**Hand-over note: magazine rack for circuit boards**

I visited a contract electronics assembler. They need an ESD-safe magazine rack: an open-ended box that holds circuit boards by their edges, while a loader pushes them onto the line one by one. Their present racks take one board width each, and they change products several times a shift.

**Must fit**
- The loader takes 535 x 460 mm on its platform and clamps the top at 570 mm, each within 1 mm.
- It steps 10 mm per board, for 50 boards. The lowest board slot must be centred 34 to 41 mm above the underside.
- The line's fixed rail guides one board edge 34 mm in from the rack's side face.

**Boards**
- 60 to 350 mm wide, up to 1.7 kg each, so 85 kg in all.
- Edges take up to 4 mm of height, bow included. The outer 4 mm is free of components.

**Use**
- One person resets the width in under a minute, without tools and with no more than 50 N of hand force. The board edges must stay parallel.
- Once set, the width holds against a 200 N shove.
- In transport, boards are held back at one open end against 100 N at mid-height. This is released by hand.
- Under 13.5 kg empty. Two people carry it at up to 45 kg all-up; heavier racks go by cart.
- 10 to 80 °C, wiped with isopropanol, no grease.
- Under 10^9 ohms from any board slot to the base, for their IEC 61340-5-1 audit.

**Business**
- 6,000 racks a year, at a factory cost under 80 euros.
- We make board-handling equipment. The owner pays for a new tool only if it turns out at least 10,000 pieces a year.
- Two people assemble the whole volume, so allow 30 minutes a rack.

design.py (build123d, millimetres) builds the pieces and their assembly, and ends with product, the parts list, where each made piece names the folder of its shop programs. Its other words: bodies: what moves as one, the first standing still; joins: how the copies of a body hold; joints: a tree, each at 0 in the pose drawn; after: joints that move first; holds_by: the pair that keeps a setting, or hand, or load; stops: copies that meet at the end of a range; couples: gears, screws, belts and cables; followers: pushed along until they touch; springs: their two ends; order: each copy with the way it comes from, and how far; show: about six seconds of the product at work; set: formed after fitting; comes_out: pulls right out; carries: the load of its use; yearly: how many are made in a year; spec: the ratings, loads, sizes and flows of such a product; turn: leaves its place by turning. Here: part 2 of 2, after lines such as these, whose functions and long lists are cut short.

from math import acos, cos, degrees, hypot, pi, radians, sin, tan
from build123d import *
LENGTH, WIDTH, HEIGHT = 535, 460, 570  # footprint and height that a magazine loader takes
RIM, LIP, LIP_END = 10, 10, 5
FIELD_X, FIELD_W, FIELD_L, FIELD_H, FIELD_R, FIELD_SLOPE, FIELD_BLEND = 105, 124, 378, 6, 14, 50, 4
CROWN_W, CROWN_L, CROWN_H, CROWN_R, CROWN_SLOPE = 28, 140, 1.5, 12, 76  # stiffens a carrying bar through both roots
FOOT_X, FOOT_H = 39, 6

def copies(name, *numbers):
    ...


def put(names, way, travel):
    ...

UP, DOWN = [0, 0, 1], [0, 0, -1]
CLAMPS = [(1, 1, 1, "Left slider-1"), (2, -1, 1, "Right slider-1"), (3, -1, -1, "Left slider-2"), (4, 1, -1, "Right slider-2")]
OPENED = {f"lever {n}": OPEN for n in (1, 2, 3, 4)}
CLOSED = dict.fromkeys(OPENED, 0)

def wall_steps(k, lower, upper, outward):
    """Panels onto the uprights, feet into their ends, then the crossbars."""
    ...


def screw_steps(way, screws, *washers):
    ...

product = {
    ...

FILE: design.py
    "order": [
        {"put": ["Plate-1"]},
        put(copies("Track", 1, 2), UP, 20),
        *[{"group": f"bracket {n}", "steps": [{"put": [f"Bracket-{n}"]}, put([f"Clinch nut-{n}"], UP if n < 3 else DOWN, 50)]}
          for n in (1, 2, 3, 4)],
        {"group": "fixed wall", "steps": wall_steps(0, ["@bracket 1", "@bracket 2"], ["@bracket 3", "@bracket 4"], [0, 1, 0])},
        put(["@fixed wall"], UP, 30),
        *screw_steps(DOWN, copies("Bracket screw", 1, 2), 9, 10),
        *[{"group": f"slider {n}", "steps": [{"put": [slider]}, put([f"Pinion-{n}"], [0, 0, -way], 25)]}
          for n, _, way, slider in CLAMPS],
        *[{"group": f"carriage {k}", "steps": [{"put": [f"Shaft-{k}"]}] + [
            put([f"@slider {n}"], [side, 0, 0], 30) for n, side, _, _ in CLAMPS[2 * k - 2:2 * k]]} for k in (1, 2)],
        {"group": "movable wall", "steps": wall_steps(1, ["@carriage 1"], ["@carriage 2"], [0, -1, 0])},
        put(["@movable wall"], UP, 30),
        put(copies("Post", 1, 2, 3, 4), UP, 30),
        *screw_steps(DOWN, copies("Post screw", 1, 2, 3, 4), 1, 2, 3, 4),
        {"group": "rod", "steps": [{"put": ["Stop rod-1"]}, put(["Rod pin-1"], DOWN, 15),
                                   put(["Spring-1"], UP, 45), put(["Plunger-1"], UP, 25)]},
        put(["@rod"], UP, 20),
        {"group": "top", "steps": [{"put": ["Plate-2"]}, put(copies("Track", 3, 4), DOWN, 20)]},
        put(["@top"], UP, 30),
        *screw_steps(UP, copies("Bracket screw", 3, 4), 11, 12),
        *screw_steps(UP, copies("Post screw", 5, 6, 7, 8), 5, 6, 7, 8),
        # Lever and bolt are pinned on the bench; one screw from outside fits or frees each clamp
        *[step for n, side, way, _ in CLAMPS for step in (
            {"group": f"clamp {n}", "steps": [{"put": [f"Lever-{n}"]}, put([f"Draw bolt-{n}"], [0, 0, -way], 20),
                                              put([f"Lever pin-{n}"], [side, 0, 0], 20)]},
            {"put": [f"@clamp {n}"], "path": [[0, 0, way * FOOT_H], [0, -35, 0]]},
            *[put([f"{name}-{n}"], [0, 0, -way], 20) for name in ("Friction washer", "Disc springs", "Adjusting screw")])],
    ],
    "show": [{"move": OPENED, "seconds": 1}, {"move": {"width": 220}, "seconds": 2}, {"move": CLOSED, "seconds": 0.8},
             {"move": OPENED, "seconds": 0.6}, {"move": {"width": 0}, "seconds": 1.4}, {"move": CLOSED, "seconds": 0.6}],
    "carries": [{"on": copies("Guide panel", *range(1, 11)), "newtons": 834}],
    "spec": {
        "size": [LENGTH, WIDTH, HEIGHT],
        "grams": 11900,
        "range_c": [10, 80],
        "work": [{"drive": "width", "by": "hand", "out": "width", "travel": 340}],
        "loads": [{"joint": "lever 1", "newtons": 50}, {"on": "Upright-5", "newtons": 200, "way": [0, 1, 0]},
                  {"on": "Stop rod-1", "newtons": 100, "way": [-1, 0, 0]},
                  {"on": "Plate-2", "newtons": 475, "way": UP, "at": [FIELD_X, 0, HEIGHT - RIM + FIELD_H + CROWN_H]}],
        "mates": [["Plate-1", "magazine loader platform 535 x 460"], ["Guide panel-1", "PCB edge slots, pitch 10"],
                  ["Guide panel-6", "PCB edge slots, pitch 10"]],
    },
}
